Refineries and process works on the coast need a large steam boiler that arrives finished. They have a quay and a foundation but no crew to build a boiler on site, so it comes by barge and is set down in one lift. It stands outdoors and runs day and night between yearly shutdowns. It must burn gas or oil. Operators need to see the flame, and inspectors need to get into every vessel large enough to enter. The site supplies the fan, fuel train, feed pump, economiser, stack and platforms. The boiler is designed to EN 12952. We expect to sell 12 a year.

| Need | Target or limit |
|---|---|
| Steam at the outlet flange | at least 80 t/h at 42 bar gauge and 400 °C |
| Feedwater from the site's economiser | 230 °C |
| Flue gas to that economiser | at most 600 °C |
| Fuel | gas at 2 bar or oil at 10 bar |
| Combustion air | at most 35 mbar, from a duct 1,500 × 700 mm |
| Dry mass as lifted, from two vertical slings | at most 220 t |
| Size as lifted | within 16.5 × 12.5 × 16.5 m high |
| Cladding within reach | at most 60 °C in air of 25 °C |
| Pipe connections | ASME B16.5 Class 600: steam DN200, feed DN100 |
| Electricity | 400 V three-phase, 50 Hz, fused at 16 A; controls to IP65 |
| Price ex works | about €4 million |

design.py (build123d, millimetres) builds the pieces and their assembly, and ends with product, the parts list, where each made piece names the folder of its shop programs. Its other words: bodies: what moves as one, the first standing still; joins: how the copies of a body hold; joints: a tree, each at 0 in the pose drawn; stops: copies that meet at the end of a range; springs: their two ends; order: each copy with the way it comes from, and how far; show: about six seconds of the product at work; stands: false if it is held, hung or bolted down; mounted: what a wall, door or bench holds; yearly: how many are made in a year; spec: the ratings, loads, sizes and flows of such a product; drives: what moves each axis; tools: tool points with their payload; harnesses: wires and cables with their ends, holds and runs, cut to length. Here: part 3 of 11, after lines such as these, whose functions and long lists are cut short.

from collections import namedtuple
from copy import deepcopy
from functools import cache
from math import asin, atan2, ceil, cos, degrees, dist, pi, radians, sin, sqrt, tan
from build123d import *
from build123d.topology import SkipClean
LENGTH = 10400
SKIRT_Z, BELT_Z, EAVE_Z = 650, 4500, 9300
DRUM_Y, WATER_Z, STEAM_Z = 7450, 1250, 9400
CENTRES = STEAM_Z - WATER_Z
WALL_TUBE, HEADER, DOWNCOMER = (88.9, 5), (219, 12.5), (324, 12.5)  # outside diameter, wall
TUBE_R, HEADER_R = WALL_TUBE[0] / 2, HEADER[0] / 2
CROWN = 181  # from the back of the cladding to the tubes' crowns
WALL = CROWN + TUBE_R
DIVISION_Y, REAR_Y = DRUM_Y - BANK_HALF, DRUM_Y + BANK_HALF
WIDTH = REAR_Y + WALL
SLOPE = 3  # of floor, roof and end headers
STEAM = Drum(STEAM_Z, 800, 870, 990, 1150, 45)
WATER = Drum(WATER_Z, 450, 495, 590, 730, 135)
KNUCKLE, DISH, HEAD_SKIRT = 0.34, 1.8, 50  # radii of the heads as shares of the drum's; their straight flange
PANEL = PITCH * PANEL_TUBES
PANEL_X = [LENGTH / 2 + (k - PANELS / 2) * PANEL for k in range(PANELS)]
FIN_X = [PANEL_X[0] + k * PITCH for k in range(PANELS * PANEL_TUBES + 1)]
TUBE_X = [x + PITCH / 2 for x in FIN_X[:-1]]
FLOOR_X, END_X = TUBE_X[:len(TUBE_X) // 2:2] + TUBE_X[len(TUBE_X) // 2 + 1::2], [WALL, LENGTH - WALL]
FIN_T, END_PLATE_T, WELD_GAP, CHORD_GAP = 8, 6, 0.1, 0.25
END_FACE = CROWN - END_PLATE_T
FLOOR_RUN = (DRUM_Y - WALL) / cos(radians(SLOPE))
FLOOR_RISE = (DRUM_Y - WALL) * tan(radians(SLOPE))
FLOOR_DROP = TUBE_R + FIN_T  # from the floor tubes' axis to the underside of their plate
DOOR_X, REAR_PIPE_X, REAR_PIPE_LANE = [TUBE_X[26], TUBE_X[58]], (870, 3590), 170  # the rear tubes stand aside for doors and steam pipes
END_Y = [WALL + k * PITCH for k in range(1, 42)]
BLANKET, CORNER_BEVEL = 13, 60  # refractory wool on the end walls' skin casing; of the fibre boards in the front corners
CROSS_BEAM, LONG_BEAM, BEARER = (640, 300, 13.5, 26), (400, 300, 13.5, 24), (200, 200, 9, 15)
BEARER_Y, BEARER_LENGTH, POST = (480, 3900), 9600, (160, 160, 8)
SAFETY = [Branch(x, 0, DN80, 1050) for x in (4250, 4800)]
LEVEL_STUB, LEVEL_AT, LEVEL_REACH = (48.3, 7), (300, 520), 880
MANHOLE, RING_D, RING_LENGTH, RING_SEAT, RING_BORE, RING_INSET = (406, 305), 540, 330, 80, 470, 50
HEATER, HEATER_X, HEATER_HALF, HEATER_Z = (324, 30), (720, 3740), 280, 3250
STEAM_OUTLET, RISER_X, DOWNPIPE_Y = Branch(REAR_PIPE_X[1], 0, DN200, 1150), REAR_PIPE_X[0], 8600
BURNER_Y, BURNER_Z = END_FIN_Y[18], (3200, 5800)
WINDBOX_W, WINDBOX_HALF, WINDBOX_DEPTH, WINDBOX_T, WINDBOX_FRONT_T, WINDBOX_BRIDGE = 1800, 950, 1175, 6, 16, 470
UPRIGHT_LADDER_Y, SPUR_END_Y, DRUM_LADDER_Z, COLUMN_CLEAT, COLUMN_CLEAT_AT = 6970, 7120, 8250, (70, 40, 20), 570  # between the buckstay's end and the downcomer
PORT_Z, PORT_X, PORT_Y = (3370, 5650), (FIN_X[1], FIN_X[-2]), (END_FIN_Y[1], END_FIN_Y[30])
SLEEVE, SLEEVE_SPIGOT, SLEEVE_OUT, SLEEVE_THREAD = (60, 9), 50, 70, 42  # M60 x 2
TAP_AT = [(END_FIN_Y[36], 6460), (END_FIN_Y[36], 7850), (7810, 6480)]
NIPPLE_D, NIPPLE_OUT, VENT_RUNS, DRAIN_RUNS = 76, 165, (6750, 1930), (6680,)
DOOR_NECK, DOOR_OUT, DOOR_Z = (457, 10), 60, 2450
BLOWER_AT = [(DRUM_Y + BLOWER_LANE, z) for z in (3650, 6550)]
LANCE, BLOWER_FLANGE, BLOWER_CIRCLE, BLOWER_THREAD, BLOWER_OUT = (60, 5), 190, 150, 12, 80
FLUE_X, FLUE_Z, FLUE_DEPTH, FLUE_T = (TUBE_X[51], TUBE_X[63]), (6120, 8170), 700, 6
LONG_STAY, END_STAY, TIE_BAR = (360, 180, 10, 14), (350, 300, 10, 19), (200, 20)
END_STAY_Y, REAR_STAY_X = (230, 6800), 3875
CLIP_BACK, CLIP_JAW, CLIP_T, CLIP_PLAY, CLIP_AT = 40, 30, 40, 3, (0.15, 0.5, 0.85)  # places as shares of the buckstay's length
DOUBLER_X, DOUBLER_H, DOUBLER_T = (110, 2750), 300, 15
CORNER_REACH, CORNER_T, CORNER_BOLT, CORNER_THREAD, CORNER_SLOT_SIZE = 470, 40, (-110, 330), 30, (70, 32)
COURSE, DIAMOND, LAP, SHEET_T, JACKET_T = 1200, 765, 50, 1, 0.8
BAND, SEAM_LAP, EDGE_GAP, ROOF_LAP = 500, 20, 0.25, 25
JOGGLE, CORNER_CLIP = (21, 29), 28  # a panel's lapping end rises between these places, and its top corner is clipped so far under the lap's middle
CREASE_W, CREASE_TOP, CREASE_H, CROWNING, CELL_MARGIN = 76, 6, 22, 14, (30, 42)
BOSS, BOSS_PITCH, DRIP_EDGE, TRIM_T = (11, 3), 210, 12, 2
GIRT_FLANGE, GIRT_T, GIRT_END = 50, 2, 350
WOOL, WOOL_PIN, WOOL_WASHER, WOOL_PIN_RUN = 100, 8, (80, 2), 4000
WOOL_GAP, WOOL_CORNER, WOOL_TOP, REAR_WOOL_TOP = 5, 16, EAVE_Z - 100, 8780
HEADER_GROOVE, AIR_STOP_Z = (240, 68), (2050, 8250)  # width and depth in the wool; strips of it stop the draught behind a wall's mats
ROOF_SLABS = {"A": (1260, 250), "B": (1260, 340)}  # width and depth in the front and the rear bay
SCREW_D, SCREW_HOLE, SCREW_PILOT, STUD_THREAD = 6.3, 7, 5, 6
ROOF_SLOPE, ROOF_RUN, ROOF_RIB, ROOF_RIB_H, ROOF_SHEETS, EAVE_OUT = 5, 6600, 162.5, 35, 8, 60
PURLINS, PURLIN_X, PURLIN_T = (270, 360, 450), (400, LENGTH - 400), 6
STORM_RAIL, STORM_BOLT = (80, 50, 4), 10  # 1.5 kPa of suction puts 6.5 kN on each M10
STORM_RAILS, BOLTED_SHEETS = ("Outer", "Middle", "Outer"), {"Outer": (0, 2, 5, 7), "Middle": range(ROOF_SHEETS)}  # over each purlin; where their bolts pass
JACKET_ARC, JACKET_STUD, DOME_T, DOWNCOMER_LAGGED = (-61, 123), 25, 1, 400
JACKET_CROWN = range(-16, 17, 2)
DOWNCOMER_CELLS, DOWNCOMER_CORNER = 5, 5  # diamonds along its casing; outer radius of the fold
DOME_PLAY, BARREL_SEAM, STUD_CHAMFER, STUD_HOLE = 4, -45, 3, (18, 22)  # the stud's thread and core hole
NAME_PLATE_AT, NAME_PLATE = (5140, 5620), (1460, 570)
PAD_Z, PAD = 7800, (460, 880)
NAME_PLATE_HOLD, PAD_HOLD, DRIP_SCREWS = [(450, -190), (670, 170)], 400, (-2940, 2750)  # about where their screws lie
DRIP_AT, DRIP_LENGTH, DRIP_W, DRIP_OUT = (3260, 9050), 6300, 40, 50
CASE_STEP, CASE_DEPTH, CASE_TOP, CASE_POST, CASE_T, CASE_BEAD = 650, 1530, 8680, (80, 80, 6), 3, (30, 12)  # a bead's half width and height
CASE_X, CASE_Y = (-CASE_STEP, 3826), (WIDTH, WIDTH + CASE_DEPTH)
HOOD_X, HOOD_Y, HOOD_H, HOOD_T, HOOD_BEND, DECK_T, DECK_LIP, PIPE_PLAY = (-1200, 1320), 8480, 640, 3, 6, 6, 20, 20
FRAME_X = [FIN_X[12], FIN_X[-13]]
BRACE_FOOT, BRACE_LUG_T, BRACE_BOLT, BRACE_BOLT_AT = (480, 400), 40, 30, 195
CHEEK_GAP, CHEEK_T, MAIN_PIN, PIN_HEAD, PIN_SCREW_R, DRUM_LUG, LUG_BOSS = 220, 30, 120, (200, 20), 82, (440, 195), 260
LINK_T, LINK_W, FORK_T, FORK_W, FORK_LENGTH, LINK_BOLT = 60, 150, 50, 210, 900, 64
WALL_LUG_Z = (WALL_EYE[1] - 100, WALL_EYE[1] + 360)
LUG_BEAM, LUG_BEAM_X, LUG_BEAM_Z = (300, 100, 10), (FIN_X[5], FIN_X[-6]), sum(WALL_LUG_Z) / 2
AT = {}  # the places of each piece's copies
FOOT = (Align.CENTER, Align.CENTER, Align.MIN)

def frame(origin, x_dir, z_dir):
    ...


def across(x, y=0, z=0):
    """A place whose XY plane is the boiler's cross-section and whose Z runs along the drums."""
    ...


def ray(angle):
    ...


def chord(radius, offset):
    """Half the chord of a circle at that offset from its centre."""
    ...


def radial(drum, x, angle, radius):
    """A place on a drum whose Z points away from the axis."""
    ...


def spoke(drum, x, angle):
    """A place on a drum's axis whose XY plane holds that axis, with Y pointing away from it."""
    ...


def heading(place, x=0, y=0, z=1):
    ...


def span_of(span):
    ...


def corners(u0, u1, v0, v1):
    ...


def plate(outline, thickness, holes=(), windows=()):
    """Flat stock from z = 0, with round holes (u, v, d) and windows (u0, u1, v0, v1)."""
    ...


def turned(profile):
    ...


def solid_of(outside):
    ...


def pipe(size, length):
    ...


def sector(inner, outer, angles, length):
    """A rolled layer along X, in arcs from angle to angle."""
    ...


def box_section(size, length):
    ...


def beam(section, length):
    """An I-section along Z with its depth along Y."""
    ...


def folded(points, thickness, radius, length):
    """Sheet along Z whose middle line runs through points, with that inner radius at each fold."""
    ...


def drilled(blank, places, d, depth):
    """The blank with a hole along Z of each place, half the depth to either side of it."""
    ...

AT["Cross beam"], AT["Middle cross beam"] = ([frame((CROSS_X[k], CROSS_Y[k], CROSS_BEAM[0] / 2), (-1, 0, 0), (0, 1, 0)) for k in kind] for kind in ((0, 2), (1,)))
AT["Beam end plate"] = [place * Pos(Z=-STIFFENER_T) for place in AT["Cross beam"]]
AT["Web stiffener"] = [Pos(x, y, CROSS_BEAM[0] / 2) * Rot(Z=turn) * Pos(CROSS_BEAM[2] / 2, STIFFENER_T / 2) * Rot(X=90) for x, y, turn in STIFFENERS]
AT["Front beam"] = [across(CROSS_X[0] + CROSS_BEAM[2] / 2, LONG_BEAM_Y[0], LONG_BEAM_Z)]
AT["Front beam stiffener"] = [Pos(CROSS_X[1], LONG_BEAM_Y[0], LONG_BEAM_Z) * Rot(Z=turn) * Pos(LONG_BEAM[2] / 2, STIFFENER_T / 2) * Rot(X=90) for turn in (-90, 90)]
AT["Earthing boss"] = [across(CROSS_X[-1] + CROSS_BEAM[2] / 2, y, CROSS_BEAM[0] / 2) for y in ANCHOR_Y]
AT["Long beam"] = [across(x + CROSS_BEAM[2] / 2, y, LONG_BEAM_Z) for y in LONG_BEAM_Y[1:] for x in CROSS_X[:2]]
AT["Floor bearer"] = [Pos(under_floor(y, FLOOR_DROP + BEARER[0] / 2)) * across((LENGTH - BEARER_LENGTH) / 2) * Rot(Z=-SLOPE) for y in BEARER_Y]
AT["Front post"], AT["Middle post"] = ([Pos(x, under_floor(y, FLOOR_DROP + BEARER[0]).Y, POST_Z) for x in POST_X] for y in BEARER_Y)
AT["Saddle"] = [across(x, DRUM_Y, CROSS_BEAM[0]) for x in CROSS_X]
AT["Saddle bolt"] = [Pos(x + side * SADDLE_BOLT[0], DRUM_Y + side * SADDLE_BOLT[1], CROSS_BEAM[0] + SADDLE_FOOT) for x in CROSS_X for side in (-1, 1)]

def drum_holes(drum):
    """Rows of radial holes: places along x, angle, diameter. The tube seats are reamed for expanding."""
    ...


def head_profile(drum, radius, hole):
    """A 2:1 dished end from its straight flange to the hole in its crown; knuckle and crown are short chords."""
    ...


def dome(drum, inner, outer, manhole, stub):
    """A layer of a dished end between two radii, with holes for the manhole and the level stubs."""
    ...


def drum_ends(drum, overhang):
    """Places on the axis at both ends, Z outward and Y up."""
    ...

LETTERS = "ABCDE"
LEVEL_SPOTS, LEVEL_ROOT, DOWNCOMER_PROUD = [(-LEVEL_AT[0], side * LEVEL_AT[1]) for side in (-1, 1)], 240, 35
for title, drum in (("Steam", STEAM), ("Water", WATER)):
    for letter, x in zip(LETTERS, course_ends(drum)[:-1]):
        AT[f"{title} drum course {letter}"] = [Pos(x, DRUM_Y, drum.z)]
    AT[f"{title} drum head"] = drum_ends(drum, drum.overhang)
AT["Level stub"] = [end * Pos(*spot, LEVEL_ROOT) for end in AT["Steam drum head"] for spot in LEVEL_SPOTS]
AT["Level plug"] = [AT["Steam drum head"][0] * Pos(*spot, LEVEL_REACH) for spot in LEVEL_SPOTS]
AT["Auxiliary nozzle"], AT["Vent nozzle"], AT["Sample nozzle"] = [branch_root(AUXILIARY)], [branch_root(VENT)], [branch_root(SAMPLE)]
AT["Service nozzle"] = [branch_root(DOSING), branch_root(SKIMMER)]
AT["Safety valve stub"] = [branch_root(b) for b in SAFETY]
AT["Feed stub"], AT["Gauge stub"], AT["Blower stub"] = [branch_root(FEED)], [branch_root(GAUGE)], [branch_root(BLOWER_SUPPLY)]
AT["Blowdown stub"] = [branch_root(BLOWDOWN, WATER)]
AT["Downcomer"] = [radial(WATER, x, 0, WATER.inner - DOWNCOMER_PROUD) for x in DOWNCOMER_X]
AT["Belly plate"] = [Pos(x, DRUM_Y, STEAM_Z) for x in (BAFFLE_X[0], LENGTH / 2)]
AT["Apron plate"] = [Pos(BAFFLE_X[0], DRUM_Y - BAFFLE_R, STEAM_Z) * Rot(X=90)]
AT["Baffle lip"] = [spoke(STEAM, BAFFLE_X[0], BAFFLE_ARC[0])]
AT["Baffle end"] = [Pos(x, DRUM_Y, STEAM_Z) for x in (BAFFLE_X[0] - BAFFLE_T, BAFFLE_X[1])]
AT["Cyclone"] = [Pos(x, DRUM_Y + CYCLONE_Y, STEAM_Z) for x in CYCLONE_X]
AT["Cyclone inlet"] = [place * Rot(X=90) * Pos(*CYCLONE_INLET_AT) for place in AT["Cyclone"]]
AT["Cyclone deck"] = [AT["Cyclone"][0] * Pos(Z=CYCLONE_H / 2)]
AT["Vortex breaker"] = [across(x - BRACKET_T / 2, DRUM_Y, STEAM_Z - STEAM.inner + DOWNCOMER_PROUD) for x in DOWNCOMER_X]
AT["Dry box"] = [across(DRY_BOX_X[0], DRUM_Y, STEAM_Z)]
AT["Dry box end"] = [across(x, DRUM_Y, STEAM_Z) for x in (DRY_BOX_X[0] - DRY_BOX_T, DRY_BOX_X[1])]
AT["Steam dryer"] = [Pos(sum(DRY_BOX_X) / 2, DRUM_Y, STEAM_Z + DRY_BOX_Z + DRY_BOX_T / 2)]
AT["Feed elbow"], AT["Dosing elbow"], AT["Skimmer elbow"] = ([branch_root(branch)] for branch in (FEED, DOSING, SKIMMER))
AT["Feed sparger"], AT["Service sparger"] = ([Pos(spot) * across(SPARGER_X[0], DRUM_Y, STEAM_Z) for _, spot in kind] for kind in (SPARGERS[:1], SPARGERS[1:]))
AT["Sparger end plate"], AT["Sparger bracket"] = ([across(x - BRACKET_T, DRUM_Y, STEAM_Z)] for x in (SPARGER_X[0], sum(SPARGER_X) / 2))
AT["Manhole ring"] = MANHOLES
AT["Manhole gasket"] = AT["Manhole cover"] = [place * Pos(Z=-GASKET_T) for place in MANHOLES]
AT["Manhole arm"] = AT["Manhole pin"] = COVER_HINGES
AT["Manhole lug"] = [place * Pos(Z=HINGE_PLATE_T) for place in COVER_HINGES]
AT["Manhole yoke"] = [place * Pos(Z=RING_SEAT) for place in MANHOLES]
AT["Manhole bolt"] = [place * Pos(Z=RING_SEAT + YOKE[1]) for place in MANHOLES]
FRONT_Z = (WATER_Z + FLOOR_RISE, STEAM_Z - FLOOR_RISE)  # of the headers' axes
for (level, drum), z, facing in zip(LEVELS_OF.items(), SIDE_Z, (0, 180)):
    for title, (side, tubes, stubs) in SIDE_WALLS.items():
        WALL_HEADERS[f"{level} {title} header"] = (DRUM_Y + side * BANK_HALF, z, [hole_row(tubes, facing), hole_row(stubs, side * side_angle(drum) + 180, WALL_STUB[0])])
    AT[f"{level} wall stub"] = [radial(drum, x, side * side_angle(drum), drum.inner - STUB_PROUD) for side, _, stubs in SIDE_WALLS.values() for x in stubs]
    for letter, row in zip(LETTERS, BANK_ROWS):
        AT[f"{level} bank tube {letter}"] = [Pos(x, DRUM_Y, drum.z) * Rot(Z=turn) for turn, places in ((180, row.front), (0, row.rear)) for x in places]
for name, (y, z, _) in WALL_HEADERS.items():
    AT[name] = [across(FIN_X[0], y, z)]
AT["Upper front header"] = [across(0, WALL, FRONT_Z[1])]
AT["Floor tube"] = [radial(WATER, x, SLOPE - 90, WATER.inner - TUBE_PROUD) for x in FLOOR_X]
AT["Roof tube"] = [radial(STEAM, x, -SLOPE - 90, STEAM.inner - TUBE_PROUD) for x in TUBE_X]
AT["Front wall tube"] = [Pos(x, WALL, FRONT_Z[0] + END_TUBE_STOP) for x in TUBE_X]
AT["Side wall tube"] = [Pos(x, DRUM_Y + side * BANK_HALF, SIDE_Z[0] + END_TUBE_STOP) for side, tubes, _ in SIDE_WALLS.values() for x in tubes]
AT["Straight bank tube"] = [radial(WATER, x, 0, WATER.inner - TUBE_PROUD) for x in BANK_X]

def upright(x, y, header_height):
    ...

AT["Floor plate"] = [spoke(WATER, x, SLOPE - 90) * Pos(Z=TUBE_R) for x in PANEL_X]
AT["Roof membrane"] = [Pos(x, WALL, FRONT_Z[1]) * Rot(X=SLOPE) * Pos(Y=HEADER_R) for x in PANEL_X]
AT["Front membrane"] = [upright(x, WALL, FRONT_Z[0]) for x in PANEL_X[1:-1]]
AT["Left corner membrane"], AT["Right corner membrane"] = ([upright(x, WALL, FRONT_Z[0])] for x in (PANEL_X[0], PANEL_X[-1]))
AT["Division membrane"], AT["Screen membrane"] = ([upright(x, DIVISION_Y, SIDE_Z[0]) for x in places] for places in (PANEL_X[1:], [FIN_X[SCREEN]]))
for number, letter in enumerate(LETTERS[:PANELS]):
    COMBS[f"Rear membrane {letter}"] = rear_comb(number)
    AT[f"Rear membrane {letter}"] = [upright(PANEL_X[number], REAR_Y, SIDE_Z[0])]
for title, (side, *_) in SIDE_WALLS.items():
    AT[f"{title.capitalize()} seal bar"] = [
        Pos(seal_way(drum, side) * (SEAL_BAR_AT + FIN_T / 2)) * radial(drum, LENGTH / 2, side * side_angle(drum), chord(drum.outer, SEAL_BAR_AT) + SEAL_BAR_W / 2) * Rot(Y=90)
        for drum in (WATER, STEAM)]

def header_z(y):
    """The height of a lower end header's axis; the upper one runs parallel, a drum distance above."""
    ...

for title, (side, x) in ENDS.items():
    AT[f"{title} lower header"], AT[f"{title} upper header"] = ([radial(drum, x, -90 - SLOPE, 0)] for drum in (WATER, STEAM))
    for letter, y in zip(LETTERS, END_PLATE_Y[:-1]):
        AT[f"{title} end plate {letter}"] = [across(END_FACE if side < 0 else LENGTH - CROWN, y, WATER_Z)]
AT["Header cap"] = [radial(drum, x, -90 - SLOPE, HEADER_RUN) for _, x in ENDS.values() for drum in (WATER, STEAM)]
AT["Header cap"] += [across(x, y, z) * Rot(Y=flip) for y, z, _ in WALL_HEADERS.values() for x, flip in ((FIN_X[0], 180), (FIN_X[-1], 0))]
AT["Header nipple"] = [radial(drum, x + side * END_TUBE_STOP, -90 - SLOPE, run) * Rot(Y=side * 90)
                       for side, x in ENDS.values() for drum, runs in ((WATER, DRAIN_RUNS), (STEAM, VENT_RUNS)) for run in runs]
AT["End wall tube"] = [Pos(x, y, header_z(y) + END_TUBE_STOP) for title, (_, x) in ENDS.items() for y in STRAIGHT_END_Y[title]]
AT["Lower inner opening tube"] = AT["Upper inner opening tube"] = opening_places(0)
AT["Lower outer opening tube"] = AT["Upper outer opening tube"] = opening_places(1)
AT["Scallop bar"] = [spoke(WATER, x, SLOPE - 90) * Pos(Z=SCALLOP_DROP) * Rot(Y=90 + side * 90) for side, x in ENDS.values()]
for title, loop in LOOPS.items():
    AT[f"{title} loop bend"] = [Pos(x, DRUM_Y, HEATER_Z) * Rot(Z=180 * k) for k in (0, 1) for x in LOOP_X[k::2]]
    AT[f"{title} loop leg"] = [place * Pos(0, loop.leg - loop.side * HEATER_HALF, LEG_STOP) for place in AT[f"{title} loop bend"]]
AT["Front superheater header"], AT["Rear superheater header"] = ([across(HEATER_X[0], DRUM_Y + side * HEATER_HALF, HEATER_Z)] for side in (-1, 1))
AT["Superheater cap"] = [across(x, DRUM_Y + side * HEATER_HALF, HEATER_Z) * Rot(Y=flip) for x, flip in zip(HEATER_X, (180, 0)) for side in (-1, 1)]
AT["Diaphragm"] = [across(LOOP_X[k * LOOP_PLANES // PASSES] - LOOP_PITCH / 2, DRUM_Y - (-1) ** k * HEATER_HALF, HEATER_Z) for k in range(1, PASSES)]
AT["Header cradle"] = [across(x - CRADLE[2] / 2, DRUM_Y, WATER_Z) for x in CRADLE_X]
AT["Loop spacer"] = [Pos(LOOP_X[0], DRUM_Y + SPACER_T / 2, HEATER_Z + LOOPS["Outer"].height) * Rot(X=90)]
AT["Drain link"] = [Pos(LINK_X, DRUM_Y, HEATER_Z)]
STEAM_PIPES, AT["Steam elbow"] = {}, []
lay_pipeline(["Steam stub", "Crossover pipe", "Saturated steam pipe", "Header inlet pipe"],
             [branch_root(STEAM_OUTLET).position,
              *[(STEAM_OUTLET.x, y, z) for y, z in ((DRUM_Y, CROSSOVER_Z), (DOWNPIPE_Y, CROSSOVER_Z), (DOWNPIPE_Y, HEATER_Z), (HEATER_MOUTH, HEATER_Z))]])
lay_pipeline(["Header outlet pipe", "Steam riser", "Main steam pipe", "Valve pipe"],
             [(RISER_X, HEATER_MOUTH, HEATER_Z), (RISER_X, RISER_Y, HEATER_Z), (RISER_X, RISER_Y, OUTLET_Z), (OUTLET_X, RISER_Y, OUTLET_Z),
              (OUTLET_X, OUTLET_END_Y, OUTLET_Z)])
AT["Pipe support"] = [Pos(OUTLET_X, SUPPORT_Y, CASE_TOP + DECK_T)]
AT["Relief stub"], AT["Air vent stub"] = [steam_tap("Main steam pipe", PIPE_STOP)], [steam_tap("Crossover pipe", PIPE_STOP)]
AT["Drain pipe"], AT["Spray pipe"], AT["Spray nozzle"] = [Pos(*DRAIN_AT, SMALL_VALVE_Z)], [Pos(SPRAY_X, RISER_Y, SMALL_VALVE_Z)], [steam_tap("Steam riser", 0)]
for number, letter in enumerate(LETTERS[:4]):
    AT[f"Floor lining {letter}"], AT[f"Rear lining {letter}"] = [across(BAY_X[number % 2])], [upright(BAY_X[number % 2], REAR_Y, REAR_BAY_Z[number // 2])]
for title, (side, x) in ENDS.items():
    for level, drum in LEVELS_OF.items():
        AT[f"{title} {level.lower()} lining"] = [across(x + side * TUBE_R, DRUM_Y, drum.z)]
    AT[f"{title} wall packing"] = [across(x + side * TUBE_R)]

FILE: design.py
FIN_BACK, CORNER_Z = WALL + FIN_T / 2, (FRONT_Z[0] + HEADER_R + FIN_T, FRONT_Z[1] - HEADER_R)
CORNER_W, CORNER_D = int(TUBE_X[0] - TUBE_R - CROWN), int(END_Y[0] - TUBE_R - FIN_BACK)
CORNER_SECTION = [(0, 0), (CORNER_W, 0), (CORNER_W, CORNER_D - CORNER_BEVEL), (CORNER_W - CORNER_BEVEL, CORNER_D), (0, CORNER_D)]
AT["Corner lining"] = [Pos(CROWN, FIN_BACK, CORNER_Z[0]), Pos(LENGTH - CROWN, FIN_BACK, CORNER_Z[1]) * Rot(Y=180)]
AT["Header shield"], AT["Flue lining"] = [across(HEATER_X[0], DRUM_Y, HEATER_Z)], [upright(FLUE_X[0], REAR_Y, FLUE_Z[0] - HEADER_R)]


# ---------------------------------------------------------------- The four walls of the casing

# place: Y up and Z outward; sign: which way X runs along the boiler's axis; seams: between diamonds; screws: their columns,
# in the middle one of which the panels lap; depth: to the tubes
Wall = namedtuple("Wall", "place sign seams screws depth")
END_SEAMS, END_SCREWS = [0, *range(DRUM_Y - 9 * DIAMOND, DRUM_Y + 1, DIAMOND), WIDTH - 2], (565, 4390, 7850)
FRONT = Wall(frame((0, 0, 0), (1, 0, 0), (0, -1, 0)), 1, [-2, *range(520, LENGTH, DIAMOND), LENGTH + 2], (520, 5110, 9700), CROWN)
REAR = Wall(frame((0, WIDTH, 0), (-1, 0, 0), (0, 1, 0)), -1, [CASE_X[1] + CASE_T, *range(LENGTH - 8 * DIAMOND, LENGTH + 1, DIAMOND)], (4280, 7340, 9635), CROWN)
LEFT_END = Wall(frame((0, 0, 0), (0, -1, 0), (-1, 0, 0)), -1, END_SEAMS, END_SCREWS, END_FACE)
RIGHT_END = Wall(across(LENGTH), 1, END_SEAMS, END_SCREWS, END_FACE)
WALLS = {"Front": FRONT, "Left": LEFT_END, "Right": RIGHT_END, "Rear": REAR}
LAPS = [SKIRT_Z + k * COURSE for k in (1, 2, 3)] + [BELT_Z + BAND / 2 + k * COURSE for k in range(4)]
LEVELS = sorted([SKIRT_Z, BELT_Z, EAVE_Z, *LAPS])
REAR_TOP = round(STEAM_Z - chord(STEAM.lagged + 3, WIDTH - DRUM_Y))
PORTS = [(FRONT, x, z) for x in PORT_X for z in PORT_Z] + [(LEFT_END, y, z) for y in PORT_Y for z in PORT_Z]
WINDBOX_Y = (BURNER_Y - WINDBOX_W / 2 - WINDBOX_T, BURNER_Y + WINDBOX_W / 2 + WINDBOX_T)
CREST = SHEET_T + CREASE_H


def on(wall, along, z, out=0):
    return wall.place * Pos(wall.sign * along, z, out)


def lying(wall, along, z, out=0):
    """A place for a level section: Z along the wall, Y outward."""
    return on(wall, along, z, out) * Rot(Z=90 - 90 * wall.sign) * across(0)


def wall_openings(wall, gap):
    """What passes through wool and cladding, with a gap all round: holes (along, z, d) and windows."""
    holes, windows = [(along, z, SLEEVE[0]) for side, along, z in PORTS if side is wall], []
    if wall is FRONT:
        windows = [(x - LINK_T / 2, x + LINK_T / 2, *WALL_LUG_Z) for x in FRAME_X]
    elif wall is REAR:
        holes = [(x, DOOR_Z, DOOR_NECK[0]) for x in DOOR_X]
        windows = [(FLUE_X[0] - FLUE_T, FLUE_X[1] + FLUE_T, FLUE_Z[0] - FLUE_T, FLUE_Z[1] + FLUE_T)]
    else:
        holes += [(place.position.Y, place.position.Z, NIPPLE_D) for place in AT["Header nipple"] if place.position.X < LENGTH / 2]
    if wall is LEFT_END:
        holes += [(y, z, SLEEVE[0]) for y, z in TAP_AT]
    if wall is RIGHT_END:
        holes += [(y, z, BLOWER_FLANGE) for y, z in BLOWER_AT]
        windows = [(*WINDBOX_Y, z - WINDBOX_HALF - WINDBOX_T, z + WINDBOX_HALF + WINDBOX_T) for z in BURNER_Z]
    return [(along, z, d + 2 * gap) for along, z, d in holes], [(a - gap, b + gap, z0 - gap, z1 + gap) for a, b, z0, z1 in windows]


# ---------------------------------------------------------------- Buckstays and girts

def make_tie_bar(title):
    return plate(corners(-TIE_BAR[0] / 2, TIE_BAR[0] / 2, 0, TIE_BAR[1]), span_of(STAYS[title]))


def make_buckstay_clip(section):
    """Welded on the tie bar, it holds the buckstay's inner flange in a T-slot, and slides along it as the hot wall grows."""
    half, flange = section[1] / 2 + CLIP_PLAY, section[3] + CLIP_PLAY
    top = CLIP_BACK + flange + CLIP_JAW
    return plate(corners(-half - CLIP_JAW, half + CLIP_JAW, 0, top), CLIP_T,
                 windows=[(-half, half, CLIP_BACK, CLIP_BACK + flange), (CLIP_JAW - half, half - CLIP_JAW, CLIP_BACK, top)])


def make_long_buckstay(title):
    return beam(LONG_STAY, span_of(STAYS[title]))


def make_end_buckstay():
    """The slot for the corner bolt lets the end wall grow."""
    with BuildPart() as part:
        add(beam(END_STAY, span_of(END_STAY_Y)))
        with BuildSketch(Plane.YZ), Locations(CORNER_SLOT_AT):
            SlotOverall(*CORNER_SLOT_SIZE, rotation=90)
        extrude(amount=END_STAY[2], both=True, mode=Mode.SUBTRACT)
    return part.part


def make_buckstay_doubler():
    length, half, slim = span_of(DOUBLER_X), DOUBLER_H / 2, LONG_STAY[1] / 2
    edge = [(0, slim / 2), (220, half), (length - 400, half), (length, slim)]
    return plate(edge + [(u, -v) for u, v in reversed(edge)], DOUBLER_T)


def make_corner_plate():
    """Its slot crosses that of the end buckstay, and lets the front wall grow."""
    outline = [(520, -215), (520, -20), (-20, -20), (-20, 420), (-205, 420), (-205, 200), (-CORNER_REACH, -60), (-CORNER_REACH, -160), (-300, -215)]
    with BuildPart() as part:
        with BuildSketch():
            Polygon(*outline, align=None)
            with Locations(CORNER_BOLT):
                SlotOverall(*CORNER_SLOT_SIZE, mode=Mode.SUBTRACT)
        extrude(amount=CORNER_T)
    return part.part


def stay_middle(wall, section):
    return section[0] / 2 + TIE_BAR[1] + CLIP_BACK - wall.depth

def channel(depth, length, screws, lean=0, wall=GIRT_T, hole=SCREW_PILOT):
    """A channel along Z whose outer flange, at y = 0, takes the screws; they lean toward -X."""
    half = GIRT_FLANGE / 2
    with BuildPart() as part:
        add(plate(corners(-half, half, -depth, 0), length, windows=[(-half, half - wall, wall - depth, -wall)]))
        with Locations(*[Pos(Z=z) * Rot(Z=lean) for z in screws]):
            Cylinder(hole / 2, 4 * wall, rotation=(90, 0, 0), mode=Mode.SUBTRACT)
    return part.part


def girt_sizes(name):
    """Depth, length and the screws' places."""
    (start, end), spots = GIRTS[name]
    screws = {along for wall, along, z in LAP_SCREWS if start < along < end and any(wall is side and z == lap for side, lap in spots)}
    return spots[0][0].depth, end - start, [along - start for along in sorted(screws)]


def make_girt(name):
    return channel(*girt_sizes(name))


CORNER_SLOT_AT = (-CORNER_BOLT[0] - stay_middle(LEFT_END, END_STAY), CORNER_BOLT[1] - END_STAY_Y[0])
STAYS = {"Front": (CROWN, LENGTH - CROWN), "Left": END_STAY_Y, "Right": END_STAY_Y, "Rear": (REAR_STAY_X, LENGTH - CROWN)}
WINDBOX_LAPS, FLUE_LAP = (LAPS[1], LAPS[4]), LAPS[5]
GIRTS = {  # span, and the walls and laps where they lie
    "Front girt": ((GIRT_END, LENGTH - GIRT_END), [(FRONT, z) for z in LAPS]),
    "End girt": ((GIRT_END, WIDTH - GIRT_END), [(LEFT_END, z) for z in LAPS] + [(RIGHT_END, z) for z in LAPS if z not in WINDBOX_LAPS]),
    "Rear girt": ((REAR_STAY_X, LENGTH - GIRT_END), [(REAR, z) for z in LAPS if z != FLUE_LAP]),
    "Short windbox girt": ((GIRT_END, 2200), [(RIGHT_END, z) for z in WINDBOX_LAPS]),
    "Long windbox girt": ((4180, WIDTH - GIRT_END), [(RIGHT_END, z) for z in WINDBOX_LAPS]),
    "Flue girt": ((REAR_STAY_X, FLUE_X[0] - 50), [(REAR, FLUE_LAP)]),
}
LAP_SCREWS = [(wall, along, z) for (start, end), spots in GIRTS.values() for wall, z in spots for along in wall.screws
              if start < along < end]
LAP_SCREWS += [(RIGHT_END, DRUM_Y - DIAMOND, LAPS[0])]  # for the short panel before the water drum
for name, ((start, _), spots) in GIRTS.items():
    AT[name] = [lying(wall, start, z) for wall, z in spots]
for name, titles, section in (("Front", ["Front"], LONG_STAY), ("End", ["Left", "Right"], END_STAY), ("Rear", ["Rear"], LONG_STAY)):
    AT[f"{name} tie bar"] = [lying(WALLS[t], STAYS[t][0], BELT_Z, -WALLS[t].depth) for t in titles]
    AT[f"{name} buckstay"] = [lying(WALLS[t], STAYS[t][0], BELT_Z, stay_middle(WALLS[t], section)) for t in titles]
for name, titles in (("Long buckstay clip", ("Front", "Rear")), ("End buckstay clip", ("Left", "Right"))):
    AT[name] = [lying(WALLS[t], round(STAYS[t][0] + share * span_of(STAYS[t]) - CLIP_T / 2), BELT_Z + CLIP_PLAY / 2, TIE_BAR[1] - WALLS[t].depth)
                for t in titles for share in CLIP_AT]
AT["Buckstay doubler"] = [on(FRONT, x, BELT_Z, stay_middle(FRONT, LONG_STAY) + LONG_STAY[0] / 2) * Rot(Z=turn)
                          for x, turn in ((DOUBLER_X[0], 0), (LENGTH - DOUBLER_X[0], 180))]
AT["Corner plate"] = [Pos(0, 0, BELT_Z + END_STAY[2] / 2), Pos(LENGTH, 0, BELT_Z + END_STAY[2] / 2 + CORNER_T) * Rot(Y=180)]
AT["Corner bolt"] = [Pos(x, CORNER_BOLT[1], BELT_Z - END_STAY[2] / 2) * Rot(X=180) for x in (CORNER_BOLT[0], LENGTH - CORNER_BOLT[0])]
AT["Corner nut"] = [place * Rot(X=180) * Pos(Z=END_STAY[2] + CORNER_T) for place in AT["Corner bolt"]]


# ---------------------------------------------------------------- Cladding

def cross_break(width, height):
    """The relief of one cell: a shallow crown with a crease along each diagonal."""
    inner = (width - 2 * CELL_MARGIN[0], height - 2 * CELL_MARGIN[1])
    with BuildPart() as part:
        for side in (-1, 1):
            with BuildSketch(Plane((0, 0, 0), x_dir=(-side * height, width, 0), z_dir=(width, side * height, 0))):
                Polygon((-CREASE_W / 2, 0), (CREASE_W / 2, 0), (CREASE_TOP / 2, CREASE_H), (-CREASE_TOP / 2, CREASE_H), align=None)
            extrude(amount=height, both=True)
        with BuildSketch():
            Rectangle(*inner)
        extrude(amount=CREASE_H + 5, taper=55, mode=Mode.INTERSECT)
        with Locations(Rot(X=90)):
            Wedge(inner[0], CROWNING, inner[1], inner[0] / 2, inner[1] / 2, inner[0] / 2, inner[1] / 2, align=(Align.CENTER, Align.MIN, Align.CENTER))
    return part.part


def screw_boss():
    with BuildPart() as part:
        with BuildSketch():
            RegularPolygon(BOSS[0], 6)
        extrude(amount=BOSS[1], taper=50)
    return part.part


def cell_relief(width, rows, start):
    """start: what the cell begins with: the panel's "edge", a "seam" to the next cell, or a "lap" over the next panel."""
    breaks = [Pos(width / 2, (v0 + v1) / 2) * cross_break(width, v1 - v0) for v0, v1 in rows]
    return breaks + [Pos(0, (v0 + v1) / 2 + k * BOSS_PITCH, SHEET_T * (start == "lap")) * screw_boss() for v0, v1 in rows for k in (-1, 0, 1) if start != "edge"]


def joggled(outline, start, end, lapping):
    """A section (v, out) along X, one sheet further out where it laps."""
    stations = [(start, SHEET_T), (JOGGLE[0], SHEET_T), (JOGGLE[1], 0), (end, 0)] if lapping else [(start, 0), (end, 0)]
    with BuildPart() as part:
        for (x0, out0), (x1, out1) in zip(stations, stations[1:]):
            with BuildSketch(Plane.YZ.offset(x0)), Locations((0, out0)):
                Polygon(*outline, align=None)
            extrude(amount=dist((x0, out0), (x1, out1)), dir=(x1 - x0, 0, out1 - out0))
    return part.part


@cache
def sheet_cell(section, width, rows, start, end):
    """One diamond's width of a panel, along X."""
    relief = cell_relief(width, rows, start)
    with BuildPart() as part:
        add(joggled([*section, *[(v, out + SHEET_T) for v, out in reversed(section)]], EDGE_GAP if start == "edge" else -SEAM_LAP,
                    width + {"edge": -EDGE_GAP, "seam": -SEAM_LAP, "lap": SEAM_LAP}[end], start == "lap"))
        if relief:
            with Locations((0, 0, SHEET_T)):
                add(relief)
            add(relief, mode=Mode.SUBTRACT)
    return part.solid()


def panel_cells(panel):
    """Where each cell begins, its width, and what it begins and ends with."""
    kinds = [panel.ends[0], *["seam"] * (len(panel.seams) - 2), panel.ends[1]]
    return [(a, b - a, start, end) for a, b, start, end in zip(panel.seams, panel.seams[1:], kinds, kinds[1:])]


def make_wall_sheet(name):
    panel, cells = SHEETS[name], []
    cutouts = [Solid.make_cylinder(d / 2, 3 * CREST, Plane((u, v, -CREST))) for u, v, d in panel.holes]
    cutouts += [Pos(Z=-CREST) * plate(shape, 3 * CREST) for shape in panel.shapes]
    with SkipClean():
        for a, width, start, end in panel_cells(panel):
            cell = deepcopy(sheet_cell(panel.section, width, panel.rows, start, end)).move(Pos(a))
            near = [cutout for cutout in cutouts for box in [cutout.bounding_box()] if box.min.X < a + width + SEAM_LAP and box.max.X > a - SEAM_LAP]
            cells += (cell - near).solids() if near else [cell]
        return Part() + cells


def course_panels(wall, row):
    """The panels of a course, along X. Each course laps over the one below and ends in a drip edge; at the drums it is parted once more."""
    z0, z1 = LEVELS[row], REAR_TOP if wall is REAR and LEVELS[row + 1] == EAVE_Z else LEVELS[row + 1]
    at_end, height, (holes, windows) = wall.seams is END_SEAMS, z1 - z0, sheet_openings(wall)
    gable, lap = at_end and z1 == EAVE_Z, wall.sign * wall.screws[1]
    top = (STEAM_Z + STEAM.lagged / 2 if gable else z1 + LAP / 2 if z1 in LAPS else z1 - 2 * EDGE_GAP) - z0
    foot = [(-LAP / 2 - DRIP_EDGE, SHEET_T + DRIP_EDGE * 0.7), (-LAP / 2, SHEET_T), (LAP / 2 + 1, SHEET_T), (LAP / 2 + 5, 0)] if z0 in LAPS else [(0, 0)]
    shapes = [corners(*window) for window in [*windows, (stay_span(wall)[0] - 5, stay_span(wall)[1] + 5, BELT_Z - 8, BELT_Z + 8)]]
    shapes += [[(-COURSE, roof_z(-COURSE) - 1), (DRUM_Y, roof_z(DRUM_Y) - 1), (WIDTH, STEAM_Z), (WIDTH, 2 * EAVE_Z), (-COURSE, 2 * EAVE_Z)]] * gable
    shapes = [tuple((wall.sign * along, z - z0) for along, z in shape) for shape in shapes]
    holes, seams = [(wall.sign * along, z - z0, d) for along, z, d in holes], sorted(wall.sign * seam for seam in wall.seams)
    cuts = sorted([seams[0], seams[-1], *[lap] * (height > BAND), *[wall.sign * DRUM_Y] * (gable or at_end and row == 0)])
    for a, b in zip(cuts, cuts[1:]):
        def meets(us, vs):
            return min(us) < b and max(us) > a and min(vs) < top and max(vs) > foot[0][0]
        openings = (tuple(sorted((u, v, d) for u, v, d in holes if meets((u - d / 2, u + d / 2), (v - d / 2, v + d / 2)))),
                    (*[shape for shape in shapes if meets(*zip(*shape))],
                     *[tuple(corners(a - LAP, a + JOGGLE[1], height - CORNER_CLIP, height + LAP))] * (a == lap and z1 in LAPS)))
        if height <= BAND or gable and min(abs(a), abs(b)) == DRUM_Y:
            v, out = foot[z0 in LAPS]
            yield Panel(((v, out), (top, out)), (a, b), (), ("edge", "edge"), *openings)
        else:
            yield Panel((*foot, (top, 0)), tuple(seam for seam in seams if a <= seam <= b), ((0, height),), tuple("lap" if u == lap else "edge" for u in (a, b)), *openings)


def sheet_openings(wall):
    holes, windows = wall_openings(wall, 2)
    holes += [(along, z, SCREW_HOLE) for side, along, z in LAP_SCREWS if side is wall]
    holes += [(along, z, SCREW_PILOT) for side, along, z in TRIM_SCREWS if side is wall]
    if wall.seams is END_SEAMS:
        holes += [(DRUM_Y, drum.z, 2 * drum.lagged + 6) for drum in (WATER, STEAM)]
    return holes, windows


def stay_span(wall):
    return next(STAYS[title] for title in WALLS if WALLS[title] is wall)


def roof_z(y):
    return EAVE_Z + y * tan(radians(ROOF_SLOPE))


def on_crease(x, z):
    """The nearest spot at that height on a crease of the front wall."""
    seam, edge = (min(lines, key=lambda line: abs(line - spot)) for lines, spot in ((FRONT.seams, x), (LEVELS, z)))
    return round(seam + (1 if x > seam else -1) * abs(z - edge) * DIAMOND / COURSE), z


def trim_plate(size, screws):
    return plate(corners(-size[0] / 2, size[0] / 2, -size[1] / 2, size[1] / 2), TRIM_T, [(*spot, SCREW_HOLE) for spot in screws])


def make_name_plate():
    return trim_plate(NAME_PLATE, NAME_PLATE_SCREWS)


def make_chafing_plate():
    return trim_plate(PAD, PAD_SCREWS)


def make_drip_rail():
    with BuildPart() as part:
        with BuildSketch(Plane.YZ):
            with Locations((-DRIP_W / 2, 0)):
                Rectangle(DRIP_W, TRIM_T, align=Align.MIN)
                Rectangle(TRIM_T, DRIP_OUT, align=Align.MIN)
        extrude(amount=DRIP_LENGTH / 2, both=True)
        with Locations(*[(u, 0) for u in DRIP_SCREWS]):
            Hole(SCREW_HOLE / 2)
    return part.part


# Trim lies on the creases, and is screwed where it bears; a chafing plate has the holes for both its places
NAME_PLATE_SPOTS = [on_crease(NAME_PLATE_AT[0] + side * u, NAME_PLATE_AT[1] + v) for u, v in NAME_PLATE_HOLD for side in (-1, 1)]
PAD_SPOTS = {on_crease(x, PAD_Z + side * PAD_HOLD): x for x in FRAME_X for side in (-1, 1)}
NAME_PLATE_SCREWS = [(x - NAME_PLATE_AT[0], z - NAME_PLATE_AT[1]) for x, z in NAME_PLATE_SPOTS]
PAD_SCREWS = [(x - middle, z - PAD_Z) for (x, z), middle in PAD_SPOTS.items()]
TRIM_SCREWS = [(FRONT, *spot) for spot in (*NAME_PLATE_SPOTS, *PAD_SPOTS)]
TRIM_SCREWS += [(LEFT_END, DRIP_AT[0] + u * cos(radians(SLOPE)), DRIP_AT[1] + u * sin(radians(SLOPE))) for u in DRIP_SCREWS]
LADDER_CREASE = (UPRIGHT_LADDER_Y - max(y for y in END_SEAMS if y < UPRIGHT_LADDER_Y)) * COURSE / DIAMOND
LADDER_SCREW_Z = (LAPS[3] + LADDER_CREASE, LAPS[-1] - LADDER_CREASE)
TRIM_SCREWS += [(RIGHT_END, UPRIGHT_LADDER_Y, z) for z in LADDER_SCREW_Z]
ROW_NAMES = ["panel A", "panel B", "panel C", "lower strip", "upper strip", "panel D", "panel E", "panel F", "panel G"]
Panel = namedtuple("Panel", "section seams rows ends holes shapes")
SHEETS, HUNG = {}, []  # equal panels share the first one's name; each copy with its wall, row and panel, in the order of hanging
for title, wall in WALLS.items():
    for row, row_name in enumerate(ROW_NAMES):
        panels = list(course_panels(wall, row))
        for number, panel in enumerate(panels, 1):
            name = next((name for name in SHEETS if SHEETS[name] == panel), f"{title} {row_name}" + str(number) * (len(panels) > 1))
            SHEETS[name] = panel
            AT.setdefault(name, []).append(on(wall, 0, LEVELS[row]))
            HUNG.append((f"{name}-{len(AT[name])}", wall, row, panel))
AT["Name plate"] = [on(FRONT, *NAME_PLATE_AT, CREST)]
AT["Chafing plate"] = [on(FRONT, x, PAD_Z, CREST) for x in FRAME_X]
AT["Drip rail"] = [on(LEFT_END, *DRIP_AT, CREST) * Rot(Z=-SLOPE)]
AT["Lap screw"] = [on(wall, along, z, SHEET_T * (3 if along == wall.screws[1] and z != LAPS[2] else 2)) for wall, along, z in LAP_SCREWS]
AT["Lap screw"] += [on(wall, along, z, CREST + TRIM_T) for wall, along, z in TRIM_SCREWS]


# ---------------------------------------------------------------- Roof

def purlin_run(depth):
    """How far up the roof a purlin of that depth, standing square on the tubes, meets the sheets."""
    crown = STEAM_Z - DRUM_Y * tan(radians(SLOPE)) + TUBE_R / cos(radians(SLOPE)) - EAVE_Z
    return (depth + PURLIN_DROP * cos(radians(PURLIN_LEAN)) + crown * cos(radians(SLOPE))) / sin(radians(PURLIN_LEAN))


def purlin_sizes(number):
    return PURLINS[number], span_of(PURLIN_X), [x - PURLIN_X[0] for x in STORM_BOLT_X[STORM_RAILS[number]]], PURLIN_LEAN, PURLIN_T, STORM_BOLT  # M10


def make_purlin(number):
    return channel(*purlin_sizes(number))


def roof_line():
    """The middle line of a sheet's trapezoid ribs; its last pan laps over the next sheet."""
    rib, width = [(0.2, 0), (0.37, ROOF_RIB_H), (0.63, ROOF_RIB_H), (0.8, 0)], LENGTH / ROOF_SHEETS
    line = [(0, 0), *[((k + share) * ROOF_RIB, rise) for k in range(round(width / ROOF_RIB)) for share, rise in rib]]
    line[-1:] = [(x, SHEET_T) for x in (line[-1][0], width + ROOF_LAP)]
    return [(x, rise + SHEET_T / 2) for x, rise in line]


def make_roof_sheet(purlins):
    """Z runs down the slope from the drum. purlins: those to which it is bolted."""
    blank = folded(roof_line(), SHEET_T, 2 * SHEET_T, ROOF_RUN + EAVE_OUT)
    return drilled(blank, [Pos(ROOF_BOLT_AT, ROOF_RIB_H, ROOF_RUN - purlin_run(depth)) * Rot(X=90) for depth in purlins], STORM_BOLT + 1, 10)


def make_storm_rail(title):
    """Lies on sealing tape across the crests, over a purlin, and clamps every rib down; the rain runs off under it."""
    return drilled(box_section(STORM_RAIL, LENGTH), [Pos(Z=x) * Rot(X=90) for x in STORM_BOLT_X[title]], STORM_BOLT + 1, 2 * STORM_RAIL[1])


PURLIN_LEAN = ROOF_SLOPE - SLOPE
PURLIN_DROP = GIRT_FLANGE / 2 * sin(radians(PURLIN_LEAN))
ROOF = Pos(0, 0, EAVE_Z) * Rot(X=ROOF_SLOPE)
ROOF_X, ROOF_BOLT_AT, ROOF_CREST = [k * LENGTH / ROOF_SHEETS for k in range(ROOF_SHEETS)], 3.5 * ROOF_RIB, ROOF_RIB_H + SHEET_T
STORM_BOLT_X = {title: [ROOF_X[k] + ROOF_BOLT_AT for k in sheets] for title, sheets in BOLTED_SHEETS.items()}
for letter, depth in zip(LETTERS, PURLINS):
    AT[f"Purlin {letter}"] = [ROOF * across(PURLIN_X[0], purlin_run(depth), -PURLIN_DROP) * Rot(Z=-PURLIN_LEAN)]
AT["Roof sheet A"], AT["Roof sheet B"] = ([ROOF * Pos(x, ROOF_RUN) * Rot(X=90) for k, x in enumerate(ROOF_X) if (k in BOLTED_SHEETS["Outer"]) == kind] for kind in (True, False))
for title in BOLTED_SHEETS:
    AT[f"{title} storm rail"] = [ROOF * across(0, purlin_run(depth), ROOF_CREST + STORM_RAIL[1] / 2) for depth, rail in zip(PURLINS, STORM_RAILS) if rail == title]
AT["Storm bolt"] = [ROOF * Pos(x, purlin_run(depth), ROOF_CREST + STORM_RAIL[1]) for depth, rail in zip(PURLINS, STORM_RAILS) for x in STORM_BOLT_X[rail]]


# ---------------------------------------------------------------- Insulation and drum jackets

def make_wall_mattress(wall):
    """Wired mats, laced edge to edge and to the girts, over a layer of still air that holds the headers. The mats of a wall are one piece."""
    (holes, windows), at_end = wall_openings(wall, WOOL_GAP), wall.seams is END_SEAMS
    belt = (END_STAY if at_end else LONG_STAY)[1] / 2 + CLIP_JAW + WOOL_GAP
    windows += [(*span, z - GIRT_FLANGE / 2, z + GIRT_FLANGE / 2) for span, spots in GIRTS.values() for side, z in spots if side is wall]
    windows.append((*stay_span(wall), BELT_Z - belt, BELT_Z + belt))
    if at_end:
        outline = [(WOOL, SKIRT_Z), (WIDTH, SKIRT_Z), (WIDTH, WOOL_TOP + FLOOR_RISE), (WOOL, WOOL_TOP)]
        holes += [(DRUM_Y, WATER_Z, 2 * (WATER.outer + WOOL_GAP)), (DRUM_Y, STEAM_Z, 2 * (STEAM.lagged + WOOL_GAP))]
    elif wall is FRONT:
        outline = corners(0, LENGTH, SKIRT_Z, WOOL_TOP)
        holes += [(x, header_z(WOOL) + rise, HEADER[0] + PIPE_PLAY) for x in END_X for rise in (0, CENTRES)]
    else:
        outline = corners(CASE_X[1], LENGTH - WOOL, SKIRT_Z, REAR_WOOL_TOP)
    with BuildPart() as part:
        with BuildSketch():
            Polygon(*[(wall.sign * along, z) for along, z in outline], align=None)
            for along, z, d in holes:
                with Locations((wall.sign * along, z)):
                    Circle(d / 2, mode=Mode.SUBTRACT)
            for start, end, low, high in windows:
                with Locations((wall.sign * (start + end) / 2, (low + high) / 2)):
                    RectangleRounded(end - start + WOOL_CORNER, high - low, WOOL_CORNER, mode=Mode.SUBTRACT)
        extrude(amount=-WOOL)
        with Locations(*[(wall.sign * sum(stay_span(wall)) / 2, z, -wall.depth) for z in AIR_STOP_Z]):
            Box(span_of(stay_span(wall)), WOOL, wall.depth - WOOL, align=FOOT)
        if wall is FRONT:
            with Locations((LENGTH / 2, LUG_BEAM_Z, -CROWN)):
                Box(span_of(LUG_BEAM_X), *LUG_BEAM[:2], align=FOOT, mode=Mode.SUBTRACT)
    return part.part


def make_roof_slab(letter):
    """Rigid boards fill the bays between the purlins, where the roof is walked on. A row of them is one piece."""
    with BuildPart() as part:
        Box(*ROOF_SLABS[letter], span_of(PURLIN_X), align=FOOT)
    return part.part


def make_roof_mattress():
    """It lies round the boards, and thins out over the upper front header."""
    bays = (*PURLIN_X, PURLIN_RUNS[-1] - GIRT_FLANGE / 2, PURLIN_RUNS[0] + GIRT_FLANGE / 2)
    with BuildPart() as part:
        add(plate(corners(FIN_X[0], FIN_X[-1], STEAM.lagged + 10, FLOOR_RUN), WOOL, windows=[bays]))
        with Locations((LENGTH / 2, FLOOR_RUN, WOOL)):
            Box(LENGTH, HEADER_GROOVE[0], 2 * HEADER_GROOVE[1], mode=Mode.SUBTRACT)
    return part.part


def make_floor_mattress():
    runs = [(DRUM_Y - y) / cos(radians(SLOPE)) for y in BEARER_Y]
    slot = ((LENGTH - BEARER_LENGTH) / 2, (LENGTH + BEARER_LENGTH) / 2, runs[1] - BEARER[1] / 2, runs[1] + BEARER[1] / 2)
    with BuildPart() as part:
        add(plate(corners(FIN_X[0], FIN_X[-1], WATER.outer + 10, runs[0] - BEARER[1] / 2), WOOL, [(*spot, WOOL_PIN) for spot in WOOL_PINS], [slot]))
        with Locations(*WOOL_PINS):
            Cylinder(WOOL_WASHER[0] / 2, WOOL_WASHER[1], align=FOOT, mode=Mode.SUBTRACT)
    return part.part


def make_floor_insulation_pin():
    """Its base is welded under the floor plate."""
    d, t = WOOL_WASHER
    return solid_of([(d / 2, 0), (d / 2, t), (WOOL_PIN / 2, t), (WOOL_PIN / 2, WOOL), (d / 2, WOOL), (d / 2, WOOL + t)])


def barrel_openings(drum, end):
    """What leaves a drum's overhang: places in the frame of its head, and diameters."""
    head = drum_ends(drum, drum.overhang)[end]
    return [(head.inverse() * radial(drum, x, angle, drum.lagged), d + 6)
            for places, angle, d in drum_holes(drum) for x in places if (x > LENGTH if end else x < 0)]


def lap_holes(drum, end, d):
    return [(drum_ends(drum, drum.overhang)[end].inverse() * place, d) for place in JACKET_SCREWS[end] if drum is STEAM]


def stud_places(radius):
    return [Pos(Z=-HEAD_SKIRT / 2) * Rot(Y=side * 90) * Pos(Z=radius) for side in (-1, 1)]


def make_drum_end_wool(drum, end):
    with BuildPart() as part:
        inner, outer = ([(radius, -drum.overhang), *head_profile(drum, radius, RING_D + 2)[1:]] for radius in (drum.outer, drum.lagged))
        add(turned(outer + inner[::-1]))
        for place, d in barrel_openings(drum, end) + lap_holes(drum, end, 2 * SCREW_D) + [(place, JACKET_STUD + 1) for place in stud_places(drum.lagged)]:
            with Locations(place):
                Cylinder(d / 2, 4 * WOOL, mode=Mode.SUBTRACT)
        if drum is STEAM:
            with Locations(*LEVEL_SPOTS):
                Cylinder(LEVEL_STUB[0] / 2 + 2, drum.outer, align=FOOT, mode=Mode.SUBTRACT)
    return part.part


def make_drum_barrel(drum, end):
    with BuildPart() as part:
        with Locations(Pos(Z=-drum.overhang) * Rot(Z=BARREL_SEAM)):
            add(pipe((2 * (drum.lagged + JACKET_T), JACKET_T), drum.overhang))
        for place, d in barrel_openings(drum, end) + lap_holes(drum, end, SCREW_PILOT) + [(place, SCREW_HOLE) for place in stud_places(drum.lagged)]:
            with Locations(place):
                Cylinder(d / 2, WOOL, mode=Mode.SUBTRACT)
    return part.part


def make_drum_dome(drum):
    inner = drum.lagged + JACKET_T
    return drilled(dome(drum, inner, inner + DOME_T, RING_D + DOME_PLAY, LEVEL_STUB[0] + DOME_PLAY), stud_places(inner), SCREW_HOLE, 20)


def stud_length(drum):
    return drum.lagged - drum.outer - WELD_GAP

def make_jacket_stud(drum):
    with BuildPart() as part:
        Cylinder(JACKET_STUD / 2, stud_length(drum), align=FOOT)
        chamfer(part.edges().sort_by(Axis.Z)[-1], STUD_CHAMFER)
        with Locations((0, 0, stud_length(drum))):
            Hole(STUD_THREAD / 2, STUD_HOLE[0])  # M6
            Hole((STUD_THREAD - 1) / 2, STUD_HOLE[1])
    return part.part


def drum_top_openings(start):
    """The room of the steam drum's branches and lugs, from x = start."""
    with BuildPart() as part:
        with BuildSketch():
            for branch in (*SAFETY, STEAM_OUTLET):
                with Locations((branch.x - start, 0)):
                    Circle(branch.size.neck / 2 + 3)
            with Locations(*[(x - start, 0) for x in FRAME_X]):
                RectangleRounded(DRUM_LUG[1] + 10, DRUM_LUG[0] + 10, 5)
            with Locations(*[(place.position.X + BRACE_LUG_T / 2 - start, 0) for place in AT["Brace lug"]]):
                RectangleRounded(BRACE_LUG_T + 10, BRACE_FOOT[0] + 10, 5)
        extrude(amount=2 * STEAM.lagged)
    return part.solids()


def drum_top(inner, outer, angles, span, holes=()):
    """A layer over the steam drum between two angles, open for its branches and lugs."""
    blank, openings = sector(inner, outer, angles, span_of(span)), drum_top_openings(span[0])
    with BuildPart() as part, SkipClean():
        add(blank, clean=False)
        add([*openings, *holes], mode=Mode.SUBTRACT, clean=False)
    return part.part


def make_drum_top_wool():
    return drum_top(STEAM.outer, STEAM.lagged + JACKET_T, (-84, 128), (0, LENGTH))


def make_drum_jacket(half, crown=JACKET_CROWN):
    """It laps over the barrel at its end. crown: where its arcs meet."""
    inner = STEAM.lagged + JACKET_T
    screws = [Pos(-JACKET_X[half], -DRUM_Y, -STEAM_Z) * place for place in JACKET_SCREWS[half]]
    holes = [place * Cylinder(SCREW_HOLE / 2, 10) for place in screws]
    return drum_top(inner, inner + JACKET_T, (JACKET_ARC[0], *crown, JACKET_ARC[1]), JACKET_X[half:half + 2], holes)


def saddled(blank, turn=Rot()):
    """A downcomer's lagging, about its axis from the water drum's, trimmed to the drums' jackets."""
    with BuildPart() as part, SkipClean():
        add(blank, clean=False)
        for drum in (WATER, STEAM):
            with Locations(turn * Pos(Z=drum.z - WATER_Z)):
                Cylinder(drum.lagged + JACKET_T + 2 * WELD_GAP, 2 * DOWNCOMER_LAGGED, rotation=(0, 90, 90), mode=Mode.SUBTRACT)
    return part.part


def make_downcomer_wool():
    with BuildPart() as part:
        with BuildSketch():
            RectangleRounded(DOWNCOMER_LAGGED, DOWNCOMER_LAGGED, DOWNCOMER_CORNER)
            Circle(DOWNCOMER[0] / 2, mode=Mode.SUBTRACT)
        extrude(amount=CENTRES)
    return saddled(part.part)


def downcomer_relief():
    """The diamonds on the front and the left face, each with its way outward."""
    first = LAPS[0] - WATER_Z + COURSE / 2
    faces = [Rot(Z=turn) * Pos(0, -DOWNCOMER_LAGGED / 2, first + k * COURSE) * Rot(X=90) for turn in (0, -90) for k in range(DOWNCOMER_CELLS)]
    return [(face * cross_break(DOWNCOMER_LAGGED, COURSE), Vector(heading(face))) for face in faces]


def make_downcomer_casing():
    """Two cross-broken faces of the square casing, formed as an angle whose fold points toward -X."""
    half, (foot, top), relief = DOWNCOMER_LAGGED / 2, DOWNCOMER_SPAN, downcomer_relief()
    middle = half + SHEET_T / 2
    with BuildPart() as part:
        with Locations(Pos(Z=foot)):
            add(folded([(-middle, half), (-middle, -middle), (half + SHEET_T, -middle)], SHEET_T, DOWNCOMER_CORNER - SHEET_T, top - foot))
        add([Pos(way * SHEET_T) * diamond for diamond, way in relief])
        add([diamond for diamond, _ in relief], mode=Mode.SUBTRACT)
    return saddled(IN_THE_VEE * part.part, IN_THE_VEE)


IN_THE_VEE = Rot(Z=-45)
DOWNCOMER_SPAN = (WATER.outer, CENTRES - STEAM.outer)
WOOL_PINS = [(x + PANEL / 2, WOOL_PIN_RUN) for x in PANEL_X]
JACKET_X = (-LAP, LENGTH / 2, LENGTH + LAP)
JACKET_SCREWS = [[radial(STEAM, x, angle, STEAM.lagged + 2 * JACKET_T) for angle in (-45, 100)] for x in (-LAP / 2, LENGTH + LAP / 2)]
for title, wall in WALLS.items():
    AT[f"{title} mattress"] = [wall.place]
PURLIN_RUNS = [(AT[f"Purlin {letter}"][0].position - Vector(0, DRUM_Y, STEAM_Z)).dot(ray(-90 - SLOPE)) for letter in LETTERS[:len(PURLINS)]]
for (letter, (width, depth)), a, b in zip(ROOF_SLABS.items(), PURLIN_RUNS, PURLIN_RUNS[1:]):
    AT[f"Roof slab {letter}"] = [spoke(STEAM, 0, -90 - SLOPE) * across(PURLIN_X[0], (a + b + side * width) / 2, -TUBE_R - depth / 2) for side in (1, -1)]
AT["Roof mattress"] = [spoke(STEAM, 0, -90 - SLOPE) * Pos(Z=-TUBE_R - WOOL)]
AT["Floor mattress"] = [spoke(WATER, 0, SLOPE - 90) * Pos(Z=FLOOR_DROP)]
AT["Floor insulation pin"] = [spoke(WATER, 0, SLOPE - 90) * Pos(*spot, FLOOR_DROP) for spot in WOOL_PINS]
AT["Lap screw"] += JACKET_SCREWS[0] + JACKET_SCREWS[1]
AT["Dome screw"] = []
for title, drum in (("Steam", STEAM), ("Water", WATER)):
    heads = AT[f"{title} drum dome"] = drum_ends(drum, drum.overhang)
    for end, head in zip(("left", "right"), heads):
        AT[f"{title} drum {end} wool"] = AT[f"{title} drum {end} barrel"] = [head]
    AT[f"{title} jacket stud"] = [head * place for head in heads for place in stud_places(drum.outer)]
    AT["Dome screw"] += [head * place for head in heads for place in stud_places(drum.lagged + JACKET_T + DOME_T)]
